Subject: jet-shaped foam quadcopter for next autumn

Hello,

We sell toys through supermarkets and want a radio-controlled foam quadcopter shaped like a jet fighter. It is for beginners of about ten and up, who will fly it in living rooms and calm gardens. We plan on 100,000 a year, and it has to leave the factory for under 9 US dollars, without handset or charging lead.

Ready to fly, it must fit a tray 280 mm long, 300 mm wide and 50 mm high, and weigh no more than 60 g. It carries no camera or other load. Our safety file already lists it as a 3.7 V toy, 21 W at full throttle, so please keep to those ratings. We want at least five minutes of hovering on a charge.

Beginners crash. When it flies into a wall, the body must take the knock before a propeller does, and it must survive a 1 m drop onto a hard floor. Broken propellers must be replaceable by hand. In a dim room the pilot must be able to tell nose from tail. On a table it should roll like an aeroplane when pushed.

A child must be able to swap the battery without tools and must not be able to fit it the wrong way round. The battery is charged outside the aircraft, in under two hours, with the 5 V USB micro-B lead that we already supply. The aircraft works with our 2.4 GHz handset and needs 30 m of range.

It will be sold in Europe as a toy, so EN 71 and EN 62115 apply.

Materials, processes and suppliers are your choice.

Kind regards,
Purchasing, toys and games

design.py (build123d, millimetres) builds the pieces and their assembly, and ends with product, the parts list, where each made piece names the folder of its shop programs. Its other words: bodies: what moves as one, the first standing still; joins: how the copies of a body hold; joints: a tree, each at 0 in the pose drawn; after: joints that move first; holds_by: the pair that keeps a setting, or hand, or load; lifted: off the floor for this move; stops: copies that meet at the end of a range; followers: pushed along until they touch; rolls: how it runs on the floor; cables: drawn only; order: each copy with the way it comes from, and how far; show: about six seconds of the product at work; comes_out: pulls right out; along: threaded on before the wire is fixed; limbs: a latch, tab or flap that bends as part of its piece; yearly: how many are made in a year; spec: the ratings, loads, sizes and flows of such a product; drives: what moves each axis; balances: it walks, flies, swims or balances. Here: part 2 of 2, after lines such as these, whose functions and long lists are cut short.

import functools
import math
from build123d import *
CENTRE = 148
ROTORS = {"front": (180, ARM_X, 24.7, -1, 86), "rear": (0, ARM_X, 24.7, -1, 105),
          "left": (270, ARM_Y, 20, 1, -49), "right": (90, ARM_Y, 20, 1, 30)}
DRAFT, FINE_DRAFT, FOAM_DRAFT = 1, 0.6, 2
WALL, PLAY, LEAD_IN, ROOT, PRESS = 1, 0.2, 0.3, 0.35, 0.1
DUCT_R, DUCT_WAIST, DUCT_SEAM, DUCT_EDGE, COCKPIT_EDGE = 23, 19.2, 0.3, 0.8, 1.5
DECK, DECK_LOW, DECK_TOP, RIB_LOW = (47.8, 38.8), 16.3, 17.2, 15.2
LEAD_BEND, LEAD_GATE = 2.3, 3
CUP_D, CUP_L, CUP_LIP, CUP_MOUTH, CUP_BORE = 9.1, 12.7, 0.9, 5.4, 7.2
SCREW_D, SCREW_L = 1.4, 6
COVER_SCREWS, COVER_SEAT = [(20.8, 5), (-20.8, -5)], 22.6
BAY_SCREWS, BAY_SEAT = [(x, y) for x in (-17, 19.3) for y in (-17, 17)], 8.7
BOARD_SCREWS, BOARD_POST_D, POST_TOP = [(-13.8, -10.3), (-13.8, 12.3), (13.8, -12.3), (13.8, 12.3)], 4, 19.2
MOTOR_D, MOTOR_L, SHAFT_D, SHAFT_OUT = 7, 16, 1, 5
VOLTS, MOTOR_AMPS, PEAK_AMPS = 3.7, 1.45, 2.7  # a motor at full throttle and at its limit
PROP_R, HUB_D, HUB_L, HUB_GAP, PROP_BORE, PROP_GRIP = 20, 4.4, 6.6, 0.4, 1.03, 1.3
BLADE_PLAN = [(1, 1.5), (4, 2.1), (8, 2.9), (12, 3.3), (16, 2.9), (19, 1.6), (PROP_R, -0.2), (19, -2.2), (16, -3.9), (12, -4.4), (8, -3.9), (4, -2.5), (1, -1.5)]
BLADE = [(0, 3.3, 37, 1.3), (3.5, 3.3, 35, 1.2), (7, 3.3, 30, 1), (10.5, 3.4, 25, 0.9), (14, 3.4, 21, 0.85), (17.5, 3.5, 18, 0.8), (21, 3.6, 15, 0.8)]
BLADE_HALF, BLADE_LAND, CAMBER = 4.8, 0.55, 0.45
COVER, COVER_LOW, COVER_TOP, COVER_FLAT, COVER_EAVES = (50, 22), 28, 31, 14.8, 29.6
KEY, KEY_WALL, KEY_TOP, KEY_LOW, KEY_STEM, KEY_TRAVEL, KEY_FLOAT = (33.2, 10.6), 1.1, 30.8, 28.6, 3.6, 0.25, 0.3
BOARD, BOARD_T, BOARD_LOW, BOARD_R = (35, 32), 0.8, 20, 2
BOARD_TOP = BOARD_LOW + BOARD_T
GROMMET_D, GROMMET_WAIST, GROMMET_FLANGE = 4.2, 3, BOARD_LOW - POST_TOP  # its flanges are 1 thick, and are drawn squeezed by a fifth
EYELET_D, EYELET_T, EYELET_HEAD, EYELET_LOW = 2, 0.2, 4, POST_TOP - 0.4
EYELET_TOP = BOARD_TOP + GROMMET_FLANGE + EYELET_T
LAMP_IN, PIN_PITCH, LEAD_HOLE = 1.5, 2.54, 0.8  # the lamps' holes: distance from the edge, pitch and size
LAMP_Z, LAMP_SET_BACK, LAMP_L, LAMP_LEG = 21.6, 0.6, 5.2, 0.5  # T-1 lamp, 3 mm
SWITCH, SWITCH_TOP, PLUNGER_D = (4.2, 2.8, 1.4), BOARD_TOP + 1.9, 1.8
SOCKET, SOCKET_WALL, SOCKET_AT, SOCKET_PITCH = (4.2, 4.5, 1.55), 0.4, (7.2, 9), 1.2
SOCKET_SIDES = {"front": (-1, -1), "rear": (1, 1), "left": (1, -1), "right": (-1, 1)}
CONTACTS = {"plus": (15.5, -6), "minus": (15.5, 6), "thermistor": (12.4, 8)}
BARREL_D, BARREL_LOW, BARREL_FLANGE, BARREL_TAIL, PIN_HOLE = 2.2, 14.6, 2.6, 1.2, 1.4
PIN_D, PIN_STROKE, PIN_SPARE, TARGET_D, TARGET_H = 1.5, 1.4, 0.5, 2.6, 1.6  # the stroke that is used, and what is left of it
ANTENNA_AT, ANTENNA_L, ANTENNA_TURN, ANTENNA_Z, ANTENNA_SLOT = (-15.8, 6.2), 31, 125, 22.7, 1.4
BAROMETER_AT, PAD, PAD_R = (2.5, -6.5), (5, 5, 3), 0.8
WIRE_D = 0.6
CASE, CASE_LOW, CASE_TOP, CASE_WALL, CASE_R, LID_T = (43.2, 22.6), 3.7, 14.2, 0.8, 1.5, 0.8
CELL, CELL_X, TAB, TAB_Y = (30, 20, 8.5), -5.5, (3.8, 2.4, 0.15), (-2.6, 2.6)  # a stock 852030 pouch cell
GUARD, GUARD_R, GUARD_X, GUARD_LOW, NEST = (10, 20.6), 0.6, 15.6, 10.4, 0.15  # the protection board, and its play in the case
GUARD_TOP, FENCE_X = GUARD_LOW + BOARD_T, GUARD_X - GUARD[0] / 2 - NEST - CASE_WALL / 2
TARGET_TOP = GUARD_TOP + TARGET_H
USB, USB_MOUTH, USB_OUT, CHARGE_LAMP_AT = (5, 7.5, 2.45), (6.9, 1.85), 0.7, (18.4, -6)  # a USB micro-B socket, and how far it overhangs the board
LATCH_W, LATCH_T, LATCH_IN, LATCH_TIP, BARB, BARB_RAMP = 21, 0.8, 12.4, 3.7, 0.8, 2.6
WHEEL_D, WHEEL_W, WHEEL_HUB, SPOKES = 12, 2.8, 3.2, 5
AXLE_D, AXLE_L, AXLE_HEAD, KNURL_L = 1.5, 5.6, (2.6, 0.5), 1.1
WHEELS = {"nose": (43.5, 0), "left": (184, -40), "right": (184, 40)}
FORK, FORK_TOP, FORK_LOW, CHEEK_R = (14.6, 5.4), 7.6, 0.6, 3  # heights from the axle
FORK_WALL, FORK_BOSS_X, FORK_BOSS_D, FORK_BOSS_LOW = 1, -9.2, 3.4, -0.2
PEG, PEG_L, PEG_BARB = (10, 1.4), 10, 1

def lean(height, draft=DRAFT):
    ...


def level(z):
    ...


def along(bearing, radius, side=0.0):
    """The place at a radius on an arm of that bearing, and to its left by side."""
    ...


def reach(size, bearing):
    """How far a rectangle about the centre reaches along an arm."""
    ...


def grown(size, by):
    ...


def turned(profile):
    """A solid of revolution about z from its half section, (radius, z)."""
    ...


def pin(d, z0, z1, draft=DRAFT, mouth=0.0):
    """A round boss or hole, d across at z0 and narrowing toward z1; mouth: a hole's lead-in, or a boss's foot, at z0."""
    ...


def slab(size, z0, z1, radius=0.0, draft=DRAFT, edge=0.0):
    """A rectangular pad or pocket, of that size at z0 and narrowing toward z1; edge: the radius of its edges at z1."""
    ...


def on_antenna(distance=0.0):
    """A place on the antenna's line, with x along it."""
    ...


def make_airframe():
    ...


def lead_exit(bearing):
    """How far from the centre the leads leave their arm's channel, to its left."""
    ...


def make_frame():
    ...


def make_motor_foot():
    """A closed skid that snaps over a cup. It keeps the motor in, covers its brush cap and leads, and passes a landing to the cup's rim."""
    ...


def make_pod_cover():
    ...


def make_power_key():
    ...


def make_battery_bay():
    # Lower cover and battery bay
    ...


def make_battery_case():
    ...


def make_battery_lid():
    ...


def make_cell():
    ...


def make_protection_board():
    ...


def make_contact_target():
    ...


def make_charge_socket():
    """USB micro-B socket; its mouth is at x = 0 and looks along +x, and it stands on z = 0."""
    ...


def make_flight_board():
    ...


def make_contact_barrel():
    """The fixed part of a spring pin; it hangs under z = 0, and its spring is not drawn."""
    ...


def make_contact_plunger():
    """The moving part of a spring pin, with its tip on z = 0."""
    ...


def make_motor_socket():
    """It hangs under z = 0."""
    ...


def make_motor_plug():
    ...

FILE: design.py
def make_lamp(bearing):
    """T-1 lamp that looks along x, with its legs bent down into the board at the origin."""
    arm = next(length for turn, length, *_ in ROTORS.values() if turn == bearing)
    back_x = arm - DUCT_R - LAMP_SET_BACK - LAMP_L - (reach(BOARD, bearing) - LAMP_IN)
    z = LAMP_Z - BOARD_TOP
    with BuildPart() as lamp:
        with BuildSketch(level(z)):
            with BuildLine():
                Polyline((back_x + LAMP_L, 0), (back_x, 0), (back_x, 1.9), (back_x + 1, 1.9), (back_x + 1, 1.5), (back_x + LAMP_L - 1.5, 1.5))
                RadiusArc((back_x + LAMP_L - 1.5, 1.5), (back_x + LAMP_L, 0), 1.5)
            make_face()
        revolve(axis=Axis((0, 0, z), (1, 0, 0)))
        for side in (-1, 1):
            with BuildLine(Plane.XZ.offset(side * PIN_PITCH / 2)) as leg:
                FilletPolyline((0, -BOARD_T - 0.5), (0, z), (back_x + 0.3, z), radius=0.5)
            with BuildSketch(level(-BOARD_T - 0.5)), Locations((0, -side * PIN_PITCH / 2)):
                Circle(LAMP_LEG / 2)
            sweep(path=leg.line)
    return lamp.part


def make_switch_body():
    with BuildPart() as body:
        Box(*SWITCH, align=(Align.CENTER, Align.CENTER, Align.MIN))
        add(pin(PLUNGER_D + 0.1, SWITCH[2], 0.3, 0), mode=Mode.SUBTRACT)
    return body.part


def make_switch_plunger():
    with BuildPart() as plunger:
        add(pin(PLUNGER_D, 0.3 + KEY_TRAVEL, SWITCH_TOP - BOARD_TOP, 0))
    return plunger.part


def make_grommet():
    bore, waist, rim, low, high = EYELET_D / 2, GROMMET_WAIST / 2, GROMMET_D / 2, -GROMMET_FLANGE, BOARD_T + GROMMET_FLANGE
    with BuildPart() as grommet:
        add(turned([(bore, low), (rim - LEAD_IN, low), (rim, low + LEAD_IN), (rim, 0), (waist, 0), (waist, BOARD_T), (rim, BOARD_T),
                    (rim, high - LEAD_IN), (rim - LEAD_IN, high), (bore, high)]))
    return grommet.part


def make_eyelet():
    """The screw clamps this tube in its post's pilot, and its flange squeezes the grommet by a set amount; it stands on z = 0."""
    r, high = EYELET_D / 2, EYELET_TOP - EYELET_LOW
    with BuildPart() as eyelet:
        add(turned([(r - EYELET_T, 0), (r, 0), (r, high - EYELET_T), (EYELET_HEAD / 2, high - EYELET_T), (EYELET_HEAD / 2, high), (r - EYELET_T, high)]))
    return eyelet.part


def make_barometer_pad():
    with BuildPart() as pad:
        with BuildSketch():
            RectangleRounded(*PAD[:2], PAD_R)
        extrude(amount=PAD[2])
    return pad.part


def make_screw():
    """Pan-head tapping screw 1.4 x 6."""
    r = SCREW_D / 2
    with BuildPart() as screw:
        add(turned([(0, -SCREW_L), (0.15, -SCREW_L), (r, 1.12 - SCREW_L), (r, 0), (1.35, 0), (1.35, 0.67), (0.95, 1.16), (0, 1.16)]))
        for recess in ((1.4, 0.35), (0.35, 1.4)):
            add(slab(recess, 1.16, 0.5, draft=0), mode=Mode.SUBTRACT)
    return screw.part


# ---------------------------------------------------------------- motors and propellers

def make_motor_stator():
    # Can, tube magnet, bushes and brush cap, from the top of the can at z = 0
    r, bush = MOTOR_D / 2, SHAFT_D / 2 + 0.02
    with BuildPart() as stator:
        add(turned([(bush, 0.2), (1.2, 0.2), (1.2, 0), (r - 0.2, 0), (r, -0.2), (r, 0.2 - MOTOR_L), (r - 0.2, -MOTOR_L), (0, -MOTOR_L), (0, -15.3),
                    (bush, -15.3), (bush, -13.6), (3.15, -13.6), (3.15, -0.6), (2.35, -0.6), (2.35, -11), (bush, -11), (bush, -10), (0.8, -10),
                    (0.8, -1.8), (bush, -1.8)]))
    return stator.part


def make_motor_rotor():
    # Shaft, commutator and hollow coil
    r = SHAFT_D / 2
    with BuildPart() as rotor:
        add(turned([(0, -15.1), (r, -15.1), (r, -13.55), (0.9, -13.55), (0.9, -12.2), (2.95, -12.2), (2.95, -1.2), (2.55, -1.2), (2.55, -11.5),
                    (0.9, -11.5), (0.9, -11.05), (r, -11.05), (r, SHAFT_OUT - 0.15), (r - 0.15, SHAFT_OUT), (0, SHAFT_OUT)]))
    return rotor.part


def blade_line(row, share):
    """Three points across a blade, share of its thickness above the camber line; the leading edge is at +y."""
    x, z, angle, thick = row
    rise = BLADE_HALF * math.tan(math.radians(angle))
    edge = z - CAMBER + share * BLADE_LAND
    return [Vector(x, -BLADE_HALF, edge - rise), Vector(x, 0, z + share * thick), Vector(x, BLADE_HALF, edge + rise)]


def blade_section(row):
    over, under = blade_line(row, 0.5), blade_line(row, -0.5)
    return Face(Wire([Edge.make_spline(over), Edge.make_line(over[2], under[2]), Edge.make_spline(under[::-1]), Edge.make_line(under[0], over[0])]))


@functools.cache
def make_propeller_ccw():
    r, waist, dome = HUB_D / 2, BLADE[0][1], 1.7
    with BuildPart() as propeller:
        with BuildSketch(Plane.XZ) as hub:
            Polygon((0, 0), (r - lean(waist), 0), (r, waist), (r - lean(HUB_L - waist), HUB_L), (0, HUB_L), align=None)
            fillet(hub.vertices().group_by(Axis.Y)[-1].sort_by(Axis.X)[-1], dome)
        revolve(axis=Axis.Z)
        with BuildPart(mode=Mode.PRIVATE) as blade:
            loft([blade_section(row) for row in BLADE])
            with BuildSketch(level(-2)):
                with BuildLine():
                    Spline(*BLADE_PLAN)
                    Line(BLADE_PLAN[-1], BLADE_PLAN[0])
                make_face()
            extrude(amount=HUB_L + 4, dir=(0, 0, 1), mode=Mode.INTERSECT)
        with PolarLocations(0, 2):
            add(blade.part)
        # The bore guides the motor's 1 mm shaft, which bottoms in it. Only three short flats at its end grip, 0.1 tight: 8 to 14 N draw it off
        depth, flat = SHAFT_OUT - HUB_GAP, (SHAFT_D - PRESS) / 2
        add(pin(PROP_BORE, 0, depth - PROP_GRIP - LEAD_IN, 0), mode=Mode.SUBTRACT)
        with BuildPart(mode=Mode.PRIVATE) as seat:
            for z, inside in ((depth - PROP_GRIP - LEAD_IN, flat + PRESS), (depth - PROP_GRIP, flat), (depth, flat)):
                with BuildSketch(level(z)):
                    RegularPolygon(inside, 3, major_radius=False)
            loft(ruled=True)
            add(pin(PROP_BORE, 0, depth, 0), mode=Mode.INTERSECT)
        add(seat.part, mode=Mode.SUBTRACT)
        add(turned([(0, 0), (SHAFT_D / 2 + LEAD_IN, 0), (SHAFT_D / 2 - PRESS, LEAD_IN + PRESS), (0, LEAD_IN + PRESS)]), mode=Mode.SUBTRACT)
    return propeller.part


def make_propeller_cw():
    with BuildPart() as propeller:
        add(make_propeller_ccw())
        mirror(about=Plane.XZ, mode=Mode.REPLACE)
    return propeller.part


# ---------------------------------------------------------------- landing gear

def fork_well():
    """The room for the wheel."""
    return slab(grown(FORK, -FORK_WALL + lean(FORK_TOP + WHEEL_D / 2)), -WHEEL_D / 2, FORK_TOP - FORK_WALL, 0.8, edge=ROOT)


def bumper_hollow():
    return pin(FORK_BOSS_D - 2 * WALL + 0.3, FORK_BOSS_LOW, FORK_BOSS_LOW + 6).moved(Pos(FORK_BOSS_X, 0))


def barb_ways():
    """The windows in the fork's roof by which the mould reaches under the two barbs."""
    return [slab((PEG_BARB + 0.1, PEG[1] + 0.2), FORK_TOP + PEG_L / 2, 0, draft=-FINE_DRAFT).moved(Pos(k * (PEG[0] + PEG_BARB + 0.1) / 2, 0)) for k in (-1, 1)]


def axle_hole(side):
    """The knurl bites into the right cheek; the axle's tip slides into the left one."""
    return pin(AXLE_D + (0 if side > 0 else PRESS), 0, 3 * FORK[1], 0).rotate(Axis.X, -90 * side)


def fork_side(far=FORK[0]):
    """The fork seen from the side: two cheeks reach down round the axle."""
    half = [(CHEEK_R - 0.8, 0.2 - CHEEK_R), (2 * CHEEK_R, FORK_LOW), (far, FORK_LOW), (far, far)]
    with BuildPart(mode=Mode.PRIVATE) as shape:
        with BuildSketch(Plane.XZ) as side:
            Polygon(*half, *[(-x, z) for x, z in reversed(half)], align=None)
            fillet(side.vertices().group_by(Axis.Y)[0], CHEEK_R)
        extrude(amount=far, both=True)
    return shape.part


def make_wheel_fork():
    # Drawn about the axle
    with BuildPart() as fork:
        add(slab(FORK, FORK_TOP, -CHEEK_R, 1, -DRAFT))
        add(fork_side(), mode=Mode.INTERSECT)
        # A hollow bumper stands in front of the wheel
        with Locations((FORK_BOSS_X + 0.3, 0)):
            add(slab((FORK_BOSS_D + 0.6, FORK_BOSS_D), FORK_TOP, FORK_BOSS_LOW, FORK_BOSS_D / 2 - 0.2, -DRAFT))
        add(bumper_hollow(), mode=Mode.SUBTRACT)
        add(fork_well(), mode=Mode.SUBTRACT)
        # A barbed blade stands in the slot of the foam
        with BuildPart(mode=Mode.PRIVATE) as peg:
            with BuildSketch(Plane.XZ):
                x, barb = PEG[0] / 2, FORK_TOP + PEG_L / 2
                half = [(x, FORK_TOP), (x, barb), (x + PEG_BARB, barb), (x + PEG_BARB - 0.02, barb + 0.5), (x - LEAD_IN, FORK_TOP + PEG_L)]
                Polygon(*half, *[(-u, z) for u, z in reversed(half)], align=None)
            extrude(amount=PEG[1], both=True)
            add(slab((FORK[0], PEG[1]), FORK_TOP, FORK_TOP + PEG_L), mode=Mode.INTERSECT)
        add(peg.part)
        add(barb_ways(), mode=Mode.SUBTRACT)
        for side in (1, -1):
            add(axle_hole(side), mode=Mode.SUBTRACT)
    return fork.part


def make_wheel():
    r, bore, hub, rim = WHEEL_D / 2, (AXLE_D + PLAY) / 2, 1.8, 1.2
    with BuildPart() as wheel:
        with BuildSketch(Plane.XZ) as section:
            half = [(bore, WHEEL_HUB / 2 - 0.2), (bore + 0.2, WHEEL_HUB / 2), (hub - 0.05, WHEEL_HUB / 2), (hub, WALL / 2), (r - rim, WALL / 2),
                    (r - rim + 0.1, WHEEL_W / 2), (r - 0.08, WHEEL_W / 2)]
            Polygon(*half, (r, 0), *[(u, -z) for u, z in reversed(half)], align=None)
            fillet([v for v in section.vertices() if v.X > r - 0.1 and abs(v.Y) > 1], 0.6)
        revolve(axis=Axis.Z)
        # Spokes on both sides of the web
        with PolarLocations((hub + r - rim) / 2, SPOKES):
            for side in (-1, 1):
                add(slab((r - rim - hub + 0.6, 0.9), 0, side * (WHEEL_W / 2 - 0.4)))
    return wheel.part


def axle_profile():
    r, knurl, head, high = AXLE_D / 2, (AXLE_D + PRESS) / 2, AXLE_HEAD[0] / 2, AXLE_HEAD[1]
    return [(0, -AXLE_L), (r - 0.15, -AXLE_L), (r, 0.3 - AXLE_L), (r, -KNURL_L - 0.1), (knurl, -KNURL_L), (knurl, 0), (head, 0),
            (head, high - 0.2), (head - 0.2, high), (0, high)]


def make_axle():
    """Headed pin; the band under the head has a diamond knurl, and is drawn at its crests."""
    with BuildPart() as axle:
        add(turned(axle_profile()))
    return axle.part


# ---------------------------------------------------------------- places

def in_pod(x, y, z):
    return [CENTRE + x, y, z]


def motor_at(name):
    bearing, arm, top, *_ = ROTORS[name]
    return in_pod(*along(bearing, arm), top)


def propeller_place(name):
    x, y, top = motor_at(name)
    return Location((x, y, top + HUB_GAP), (0, 0, ROTORS[name][4]))


def lamp_place(name):
    bearing = ROTORS[name][0]
    return Location(in_pod(*along(bearing, reach(BOARD, bearing) - LAMP_IN), BOARD_TOP), (0, 0, bearing))


def foot_place(name):
    x, y, top = motor_at(name)
    return Location((x, y, top - CUP_L), (0, 0, ROTORS[name][0]))


def socket_at(name):
    return tuple(side * at for side, at in zip(SOCKET_SIDES[name], SOCKET_AT))


def socket_place(name):
    return Location(in_pod(*socket_at(name), BOARD_LOW), (0, 0, 90 - 90 * SOCKET_SIDES[name][1]))


def motor_lead(name, side):
    """A lead turns up inside the foot, lies in the arm's channel, leaves it through the gate in a rib and rises to its plug."""
    bearing, arm, top, *_ = ROTORS[name]
    foot, near, far, turn = top - MOTOR_L, side * (WIRE_D / 2 + 0.05), side * SOCKET_PITCH / 2, 3.2 * WIRE_D
    rise, lie, gate = arm - CUP_D / 2 - 0.5, DECK_LOW - WIRE_D / 2 - 0.1, lead_exit(bearing)
    plug, back = BOARD_LOW - (SOCKET[2] + SOCKET_WALL) / 2, SOCKET_AT[1] - SOCKET[1] / 2 - SOCKET_WALL / 2
    # Each point: distance along the arm, distance to its left, height, and the heading in the same three ways
    way = [(rise + 2 * turn, near, foot, 0, 0, -1), (rise + turn, near, foot - turn, -1, 0, 0), (rise, near, foot, 0, 0, 1),
           (rise, near, lie - LEAD_BEND, 0, 0, 1), (rise - LEAD_BEND, near, lie, -1, 0, 0),
           (gate + LEAD_BEND, near, lie, -1, 0, 0), (gate + near, LEAD_BEND, lie, 0, 1, 0)]
    if bearing % 180 == 0:
        way.append((gate + far, back, plug, 0, 1, 0))
    else:
        way += [(gate + near, SOCKET_AT[0] - LEAD_BEND, lie + 1.1, 0, 1, 0.7), (back, SOCKET_AT[0] - far, plug, 1, 0, 0.3)]
    return [["airframe", in_pod(*along(bearing, r, s), z), [*along(bearing, out, left), up]] for r, s, z, out, left, up in way]


def antenna():
    """A quarter wave of stiff wire rises from the board and runs straight out into the foam, between the front and the right duct."""
    rise, way = ANTENNA_Z - BOARD_TOP, [*along(ANTENNA_TURN, 1), 0]
    ends = [on_antenna(distance).position for distance in (rise, ANTENNA_L - rise * (math.pi / 2 - 1))]
    return [["airframe", in_pod(*ANTENNA_AT, BOARD_TOP), [0, 0, 1]], *[["airframe", in_pod(round(p.X, 3), round(p.Y, 3), ANTENNA_Z), way] for p in ends]]


if __name__ == "__main__":
    stator, rotor, cw, ccw = make_motor_stator(), make_motor_rotor(), make_propeller_cw(), make_propeller_ccw()
    fork, wheel, axle, screw, grommet, eyelet = make_wheel_fork(), make_wheel(), make_axle(), make_screw(), make_grommet(), make_eyelet()
    foot, socket, plug = make_motor_foot(), make_motor_socket(), make_motor_plug()
    barrel, plunger, target = make_contact_barrel(), make_contact_plunger(), make_contact_target()
    side_lamp, pod = make_lamp(ROTORS["left"][0]), Location((CENTRE, 0, 0))
    assembly = Compound(children=[
        Location((0, 0, 0)) * make_airframe(),  # Airframe-1
        pod * make_frame(),  # Cross frame-1
        pod * make_pod_cover(),  # Pod cover-1
        pod * make_power_key(),  # Power key-1
        pod * make_battery_bay(),  # Battery bay-1
        *[Location(motor_at(name)) * stator for name in ROTORS],  # Motor stator
        *[Location(motor_at(name)) * rotor for name in ROTORS],  # Motor rotor
        *[foot_place(name) * foot for name in ROTORS],  # Motor foot
        *[socket_place(name) * socket for name in ROTORS],  # Motor socket
        *[socket_place(name) * plug for name in ROTORS],  # Motor plug
        *[propeller_place(name) * cw for name in ("front", "rear")],  # Clockwise propeller
        *[propeller_place(name) * ccw for name in ("left", "right")],  # Anticlockwise propeller
        Location(in_pod(0, 0, BOARD_LOW)) * make_flight_board(),  # Flight board-1
        *[Location(in_pod(x, y, BOARD_LOW)) * grommet for x, y in BOARD_SCREWS],  # Grommet
        *[Location(in_pod(x, y, EYELET_LOW)) * eyelet for x, y in BOARD_SCREWS],  # Eyelet
        Location(in_pod(0, 0, BOARD_TOP)) * make_switch_body(),  # Switch body-1
        Location(in_pod(0, 0, BOARD_TOP)) * make_switch_plunger(),  # Switch plunger-1
        Location(in_pod(*BAROMETER_AT, BOARD_TOP)) * make_barometer_pad(),  # Barometer pad-1
        *[Location(in_pod(x, y, BOARD_LOW)) * barrel for x, y in CONTACTS.values()],  # Contact barrel
        *[Location(in_pod(x, y, TARGET_TOP)) * plunger for x, y in CONTACTS.values()],  # Contact plunger
        lamp_place("front") * make_lamp(ROTORS["front"][0]),  # Green lamp-1
        lamp_place("rear") * make_lamp(ROTORS["rear"][0]),  # Red lamp-1
        *[lamp_place(name) * side_lamp for name in ("left", "right")],  # Blue lamp
        pod * make_battery_case(),  # Battery case-1
        pod * make_battery_lid(),  # Battery lid-1
        Location(in_pod(CELL_X, 0, CASE_LOW + CASE_WALL)) * make_cell(),  # Cell-1
        Location(in_pod(GUARD_X, 0, GUARD_LOW)) * make_protection_board(),  # Protection board-1
        *[Location(in_pod(x, y, GUARD_TOP)) * target for x, y in CONTACTS.values()],  # Contact target
        Location(in_pod(GUARD_X + GUARD[0] / 2 + USB_OUT, 0, GUARD_TOP)) * make_charge_socket(),  # Charge socket-1
        *[Location(in_pod(x, y, EYELET_TOP)) * screw for x, y in BOARD_SCREWS],  # Screw
        *[Location(in_pod(x, y, COVER_SEAT), (180, 0, 0)) * screw for x, y in COVER_SCREWS],  # Screw
        *[Location(in_pod(x, y, BAY_SEAT), (180, 0, 0)) * screw for x, y in BAY_SCREWS],  # Screw
        *[Location((x, y, WHEEL_D / 2)) * fork for x, y in WHEELS.values()],  # Wheel fork
        *[Location((x, y, WHEEL_D / 2), (90, 0, 0)) * wheel for x, y in WHEELS.values()],  # Wheel
        *[Location((x, y + FORK[1] / 2 + lean(FORK_TOP) + 0.02, WHEEL_D / 2), (-90, 0, 0)) * axle for x, y in WHEELS.values()],  # Axle
    ])

UP, DOWN = [0, 0, 1], [0, 0, -1]
BLACK = "#1d1d1f plastic"
MOTOR = "coreless DC motor 716, 3.7 V 6.5 W, 50000 rpm, 1 mm shaft"
TACT_SWITCH = "tactile push switch KMR2, 4 N, 32 V 50 mA"
SPRING_PIN = "spring-loaded battery contact pin, 12 A, 10 milliohm, 1.9 mm stroke, 1.5 N as fitted"
MOTOR_CONNECTOR = "keyed wire-to-board {}, 2 poles at 1.2 mm, 3 A"
PROPELLERS = dict(zip(ROTORS, ["Clockwise propeller-1", "Clockwise propeller-2", "Anticlockwise propeller-1", "Anticlockwise propeller-2"]))
LAMPS = dict(zip(ROTORS, ["Green lamp-1", "Red lamp-1", "Blue lamp-1", "Blue lamp-2"]))
LEAD_COLOURS = {-1: ("red", "blue"), 1: ("white", "black")}  # plus and minus of the two clockwise and the two anticlockwise motors
LATCH_TURN = 5.7  # a barb has let go at 3.7


def copies(name, first, last):
    return [f"{name}-{k}" for k in range(first, last + 1)]


BARRELS, PLUNGERS, TARGETS = (copies(f"Contact {part}", 1, len(CONTACTS)) for part in ("barrel", "plunger", "target"))
SOCKETS = copies("Motor socket", 1, len(ROTORS))

product = {
    "name": "Foam jet quadcopter",
    "yearly": 100000,
    "pieces": {
        "Airframe": {"folder": "airframe", "material": "foam", "finish": "#2e302e plastic"},  # expanded polypropylene of 35 g/L
        "Cross frame": {"folder": "cross_frame", "material": "PA6", "finish": BLACK},
        "Pod cover": {"folder": "pod_cover", "material": "ABS", "finish": BLACK},
        "Power key": {"folder": "power_key", "material": "ABS", "finish": BLACK},
        "Battery bay": {"folder": "battery_bay", "material": "PP", "finish": BLACK},
        "Battery case": {"folder": "battery_case", "material": "PA6 V0", "finish": BLACK},
        "Battery lid": {"folder": "battery_lid", "material": "PA6 V0", "finish": BLACK},
        "Motor foot": {"folder": "motor_foot", "material": "PP", "finish": BLACK},
        "Clockwise propeller": {"folder": "propeller_cw", "material": "PP", "finish": "#38393b plastic"},
        "Anticlockwise propeller": {"folder": "propeller_ccw", "material": "PP", "finish": "#ff8a1e plastic"},
        "Wheel fork": {"folder": "wheel_fork", "material": "PA6", "finish": BLACK},
        "Wheel": {"folder": "wheel", "material": "PP", "finish": BLACK},
        "Axle": {"folder": "axle", "material": "cold-heading steel C10C", "finish": "blackened steel"},
        "Flight board": {"folder": "flight_board", "material": "FR4", "finish": "#1d6b3a plastic"},
        "Protection board": {"folder": "protection_board", "material": "FR4", "finish": "#1d6b3a plastic"},
        "Barometer pad": {"folder": "barometer_pad", "material": "foam", "finish": "dark grey plastic"},  # open-cell polyurethane
        "Motor stator": {"bought": MOTOR, "material": "steel", "finish": "nickel", "grams": 2.2},
        "Motor rotor": {"bought": MOTOR, "material": "steel", "finish": "copper", "grams": 0.6},
        "Motor plug": {"bought": MOTOR_CONNECTOR.format("plug"), "material": "PA6", "finish": "white plastic", "grams": 0.03},
        "Motor socket": {"bought": MOTOR_CONNECTOR.format("socket"), "material": "PA6", "finish": "white plastic", "grams": 0.03},
        "Cell": {"bought": "lithium-polymer pouch cell 852030, 3.7 V 380 mAh 30C", "material": "aluminium", "finish": "aluminium",
                 "grams": 10},  # the material is that of its foil
        "Contact barrel": {"bought": SPRING_PIN, "material": "brass", "finish": "brass", "grams": 0.1},
        "Contact plunger": {"bought": SPRING_PIN, "material": "brass", "finish": "brass", "grams": 0.05},
        "Contact target": {"bought": "gold-plated target contact for a spring pin, 2.6 x 1.6, 12 A", "material": "brass", "finish": "brass"},
        "Charge socket": {"bought": "USB micro-B socket with through-hole legs, 5 V 1.8 A", "material": "steel", "finish": "nickel", "grams": 0.2},
        "Switch body": {"bought": TACT_SWITCH, "material": "PA6", "finish": "nickel", "grams": 0.04},
        "Switch plunger": {"bought": TACT_SWITCH, "material": "PA6", "finish": BLACK, "grams": 0.01},
        "Green lamp": {"bought": "green T-1 LED, 2.2 V 20 mA, legs formed", "material": "acrylic", "finish": "clear", "grams": 0.1},
        "Red lamp": {"bought": "red T-1 LED, 2 V 20 mA, legs formed", "material": "acrylic", "finish": "clear", "grams": 0.1},
        "Blue lamp": {"bought": "blue T-1 LED, 3 V 20 mA, legs formed", "material": "acrylic", "finish": "clear", "grams": 0.1},
        "Grommet": {"bought": "silicone damping grommet for a 3 mm hole in a 0.8 mm board", "material": "silicone", "finish": "black rubber", "grams": 0.04},
        "Eyelet": {"bought": "brass eyelet 2 x 0.2 x 3 with a 4 mm flange", "material": "brass", "finish": "brass"},
        "Screw": {"bought": "TAPPING 1.4x6"},
    },
    "bodies": {
        "airframe": ["Airframe-1", "Cross frame-1"],
        **{f"{name} rotor": [f"Motor rotor-{k}", PROPELLERS[name]] for k, name in enumerate(ROTORS, 1)},
        **{f"{name} wheel": [f"Wheel-{k}"] for k, name in enumerate(WHEELS, 1)},
        "key": ["Power key-1", "Switch plunger-1"],  # the key only rests on the plunger, and can lift 0.3 to the cover
        "battery": ["Battery case-1", "Battery lid-1", "Cell-1", "Protection board-1", "Charge socket-1", *TARGETS],
        **{f"{name} pin": [f"Contact plunger-{k}"] for k, name in enumerate(CONTACTS, 1)},
    },
    "joins": [
        *[[f"Motor stator-{k}", "Cross frame-1", "press"] for k in range(1, 5)],
        *[[f"Motor foot-{k}", "Cross frame-1", "snap"] for k in range(1, 5)],
        *[[f"Motor plug-{k}", f"Motor socket-{k}", "press"] for k in range(1, 5)],
        ["Power key-1", "Pod cover-1", "snap"],
        # A plain shaft, so that a propeller can be changed by hand; the foot backs the motor while it is pressed on
        *[[PROPELLERS[name], f"Motor rotor-{k}", "press"] for k, name in enumerate(ROTORS, 1)],
        *[[part, "Flight board-1", "solder"] for part in [*LAMPS.values(), "Switch body-1", *BARRELS, *SOCKETS]],
        ["Barometer pad-1", "Flight board-1", "glue"],  # at its rim; the dent that the sensor makes in it is left out
        *[[part, "Protection board-1", "solder"] for part in ["Cell-1", "Charge socket-1", *TARGETS]],
        ["Cell-1", "Battery case-1", "glue"],  # double-sided tape
        ["Battery lid-1", "Battery case-1", "weld"],
        *[[f"Axle-{k}", f"Wheel fork-{k}", "press"] for k in range(1, 4)],
        *[[f"Wheel fork-{k}", "Airframe-1", "glue"] for k in range(1, 4)],  # polyolefin hot-melt, round the barbed blade
    ],
    "joints": [
        *[{"name": f"{name} rotor", "type": "hinge", "on": "airframe", "moves": f"{name} rotor", "at": motor_at(name), "axis": UP} for name in ROTORS],
        *[{"name": f"{name} wheel", "type": "hinge", "on": "airframe", "moves": f"{name} wheel", "at": [x, y, WHEEL_D / 2], "axis": [0, 1, 0]}
          for name, (x, y) in WHEELS.items()],
        {"name": "power key", "type": "slide", "on": "airframe", "moves": "key", "at": in_pod(0, 0, COVER_TOP), "axis": DOWN, "range": [0, KEY_TRAVEL],
         "holds_by": ["Switch body-1", "Switch plunger-1"]},
        # The spring pins press the battery on its four barbs with 4.5 N, and push it out when both latches are pinched with about 5 N
        {"name": "battery", "type": "slide", "on": "airframe", "moves": "battery", "at": in_pod(0, 0, CASE_TOP), "axis": DOWN, "range": [0, 14],
         "comes_out": True, "lifted": True, "after": {"left latch": LATCH_TURN, "right latch": LATCH_TURN}, "holds_by": ["left latch", "Battery bay-1"]},
        *[{"name": f"{name} pin", "type": "slide", "on": "airframe", "moves": f"{name} pin", "at": in_pod(x, y, BARREL_LOW), "axis": DOWN,
           "range": [-PIN_SPARE, PIN_STROKE]} for name, (x, y) in CONTACTS.items()],
    ],
    "followers": [{"joint": f"{name} pin", "between": [plunger, target], "toward": 1} for name, plunger, target in zip(CONTACTS, PLUNGERS, TARGETS)],
    "limbs": [{"name": f"{name} latch", "of": "Battery lid-1", "axis": [-side, 0, 0], "at": [0, side * (LATCH_IN + LATCH_T / 2), CASE_TOP - 0.4], "range": [0, LATCH_TURN],
               "box": [[-LATCH_W, min(side * (LATCH_IN - 0.5), side * (LATCH_IN + 3)), LATCH_TIP - 1], [LATCH_W, max(side * (LATCH_IN - 0.5), side * (LATCH_IN + 3)), CASE_TOP - 0.4]]}
              for name, side in (("left", -1), ("right", 1))],
    "stops": [{"joint": "power key", "at": KEY_TRAVEL, "between": ["Switch plunger-1", "Switch body-1"]}],
    # Direct drive: 0.7 mN m an ampere, 0.565 ohm; a propeller gives 0.25 N at 37,000 rpm. The cell (35 milliohm), its protection, fuse and pins
    # have 0.06 ohm, and each motor's switch, shunt and plug 0.06. At 3.7 V full throttle is 33,400 rpm, 1.45 A and 0.2 N a rotor:
    # the four lift 1.5 times the weight. A hover takes 26,700 rpm, 0.6 mN m and 1 A. Peak: the controller's limit of 2.7 A.
    "drives": [{"joint": f"{name} rotor", "by": [f"Motor stator-{k}", f"Motor rotor-{k}"], "rated": 0.0008, "peak": 0.0019, "speed": 200000, "brake": False}
               for k, name in enumerate(ROTORS, 1)],
    "balances": True,
    "rolls": {"along": [-1, 0, 0], "wheels": [[f"{name} wheel", f"Wheel-{k}"] for k, name in enumerate(WHEELS, 1)]},
    # Supply: the cell gives 3.7 V and bears 11.4 A, through the fuse and protection board and two 12 A spring pins to the flight board's VBAT plane.
    # VBAT, 3.7 V: 3.1 A in a hover (six minutes on a charge), 5.8 A at full throttle, 10.8 A with all four motors at their limit.
    # Each motor has a 5 A MOSFET (Q1 to Q4), a shunt (R21 to R24), a 3 A socket (J1 to J4) and its pair of leads; four lamps at 8 mA are switched by Q5.
    # A motor's plus lead (red or white) goes to pin 1 of its socket, VBAT, and its minus lead (blue or black) to pin 2, the MOSFET's drain.
    # The controller reads the shunts in every pulse, holds each motor to 2.7 A, and stops all four when one stays at that limit for 0.3 s (a blocked rotor).
    # It reads the cell's thermistor through the third pin, and lands at 55 C; a whole charge at full throttle warms the cell by 25 K at most.
    # +2V8, 60 mA, from the regulator U5, which the power key starts and the controller holds: controller, radio, inertial sensor, barometer.
    # Charging, with the battery taken out: 5 V at its USB socket, 0.3 A to 4.2 V by the charger on the protection board, between 0 and 45 C.
    # Stop: the transmitter's stop button, a lost signal or the power key held for a second takes the gates low, where their pull-downs keep them.
    # The rotors have no brakes or encoders. The lamps and sensors stand on the board; the last cable is the quarter-wave antenna.
    "cables": [
        *[{"d": WIRE_D, "finish": f"{colour} plastic", "through": motor_lead(name, side)}
          for name in ROTORS for side, colour in zip((1, -1), LEAD_COLOURS[ROTORS[name][3]])],
        {"d": WIRE_D, "finish": "grey plastic", "through": antenna()},
    ],

    "order": [
        {"put": ["Cross frame-1"]},
        *[{"put": [f"Motor stator-{k}", f"Motor rotor-{k}"], "from": DOWN, "travel": 26} for k in range(1, 5)],
        {"group": "electronics", "steps": [
            {"put": ["Flight board-1"]},
            {"put": ["Switch body-1", "Switch plunger-1"], "from": UP, "travel": 5},
            {"put": SOCKETS, "from": DOWN, "travel": 5},
            *[{"put": [barrel, plunger], "from": DOWN, "travel": 5} for barrel, plunger in zip(BARRELS, PLUNGERS)],
            {"put": list(LAMPS.values()), "from": UP, "travel": 5},
            {"put": ["Barometer pad-1"], "from": UP, "travel": 5},
            {"put": copies("Grommet", 1, 4), "from": UP, "travel": 5},
            {"put": copies("Eyelet", 1, 4), "from": UP, "travel": 5}]},
        {"put": ["@electronics"], "from": UP, "travel": 20},
        {"put": copies("Screw", 1, 4), "from": UP, "travel": 12},
        # The motors come with their plugs; the leads are laid into the open channels, and nothing is threaded or soldered
        {"put": copies("Motor plug", 1, 4), "from": DOWN, "travel": 12},
        {"put": copies("Motor foot", 1, 4), "from": DOWN, "travel": 14},
        {"put": ["Airframe-1"], "from": UP, "travel": 35},
        {"put": ["Pod cover-1"], "from": UP, "travel": 16},
        {"put": copies("Screw", 5, 6), "from": DOWN, "travel": 26},
        {"put": ["Power key-1"], "from": UP, "travel": 16},
        {"put": ["Battery bay-1"], "from": DOWN, "travel": 16},
        {"put": copies("Screw", 7, 10), "from": DOWN, "travel": 14},
        *[step for k, name in enumerate(WHEELS, 1) for step in (
            {"group": f"{name} gear", "steps": [
                {"put": [f"Wheel fork-{k}"]},
                {"put": [f"Wheel-{k}"], "from": DOWN, "travel": 12},
                {"put": [f"Axle-{k}"], "from": [0, 1, 0], "travel": 8}]},
            {"put": [f"@{name} gear"], "from": DOWN, "travel": 26})],
        {"put": list(PROPELLERS.values()), "from": UP, "travel": 24},
        {"group": "battery module", "steps": [
            {"put": ["Battery case-1"]},
            {"group": "protected cell", "steps": [
                {"put": ["Protection board-1"]},
                {"put": ["Charge socket-1", *TARGETS], "from": UP, "travel": 5},
                {"put": ["Cell-1"], "from": UP, "travel": 10}]},
            {"put": ["@protected cell"], "from": UP, "travel": 12},
            {"put": ["Battery lid-1"], "from": UP, "travel": 15}]},
        {"put": ["@battery module"], "from": DOWN, "travel": 18},
    ],
    "show": [
        {"move": {"power key": KEY_TRAVEL}, "seconds": 0.4},
        {"move": {"power key": 0}, "light": True, "seconds": 0.4},
        {"move": {f"{name} rotor": 720 * row[3] for name, row in ROTORS.items()}, "seconds": 1.5},
        {"move": {"roll": 120, **{f"{name} rotor": 4320 * row[3] for name, row in ROTORS.items()}}, "seconds": 3.7, "steady": True},
    ],
    "spec": {"size": [250, 265, 43], "grams": 52, "volts": VOLTS, "watts": round(len(ROTORS) * VOLTS * MOTOR_AMPS)},
}
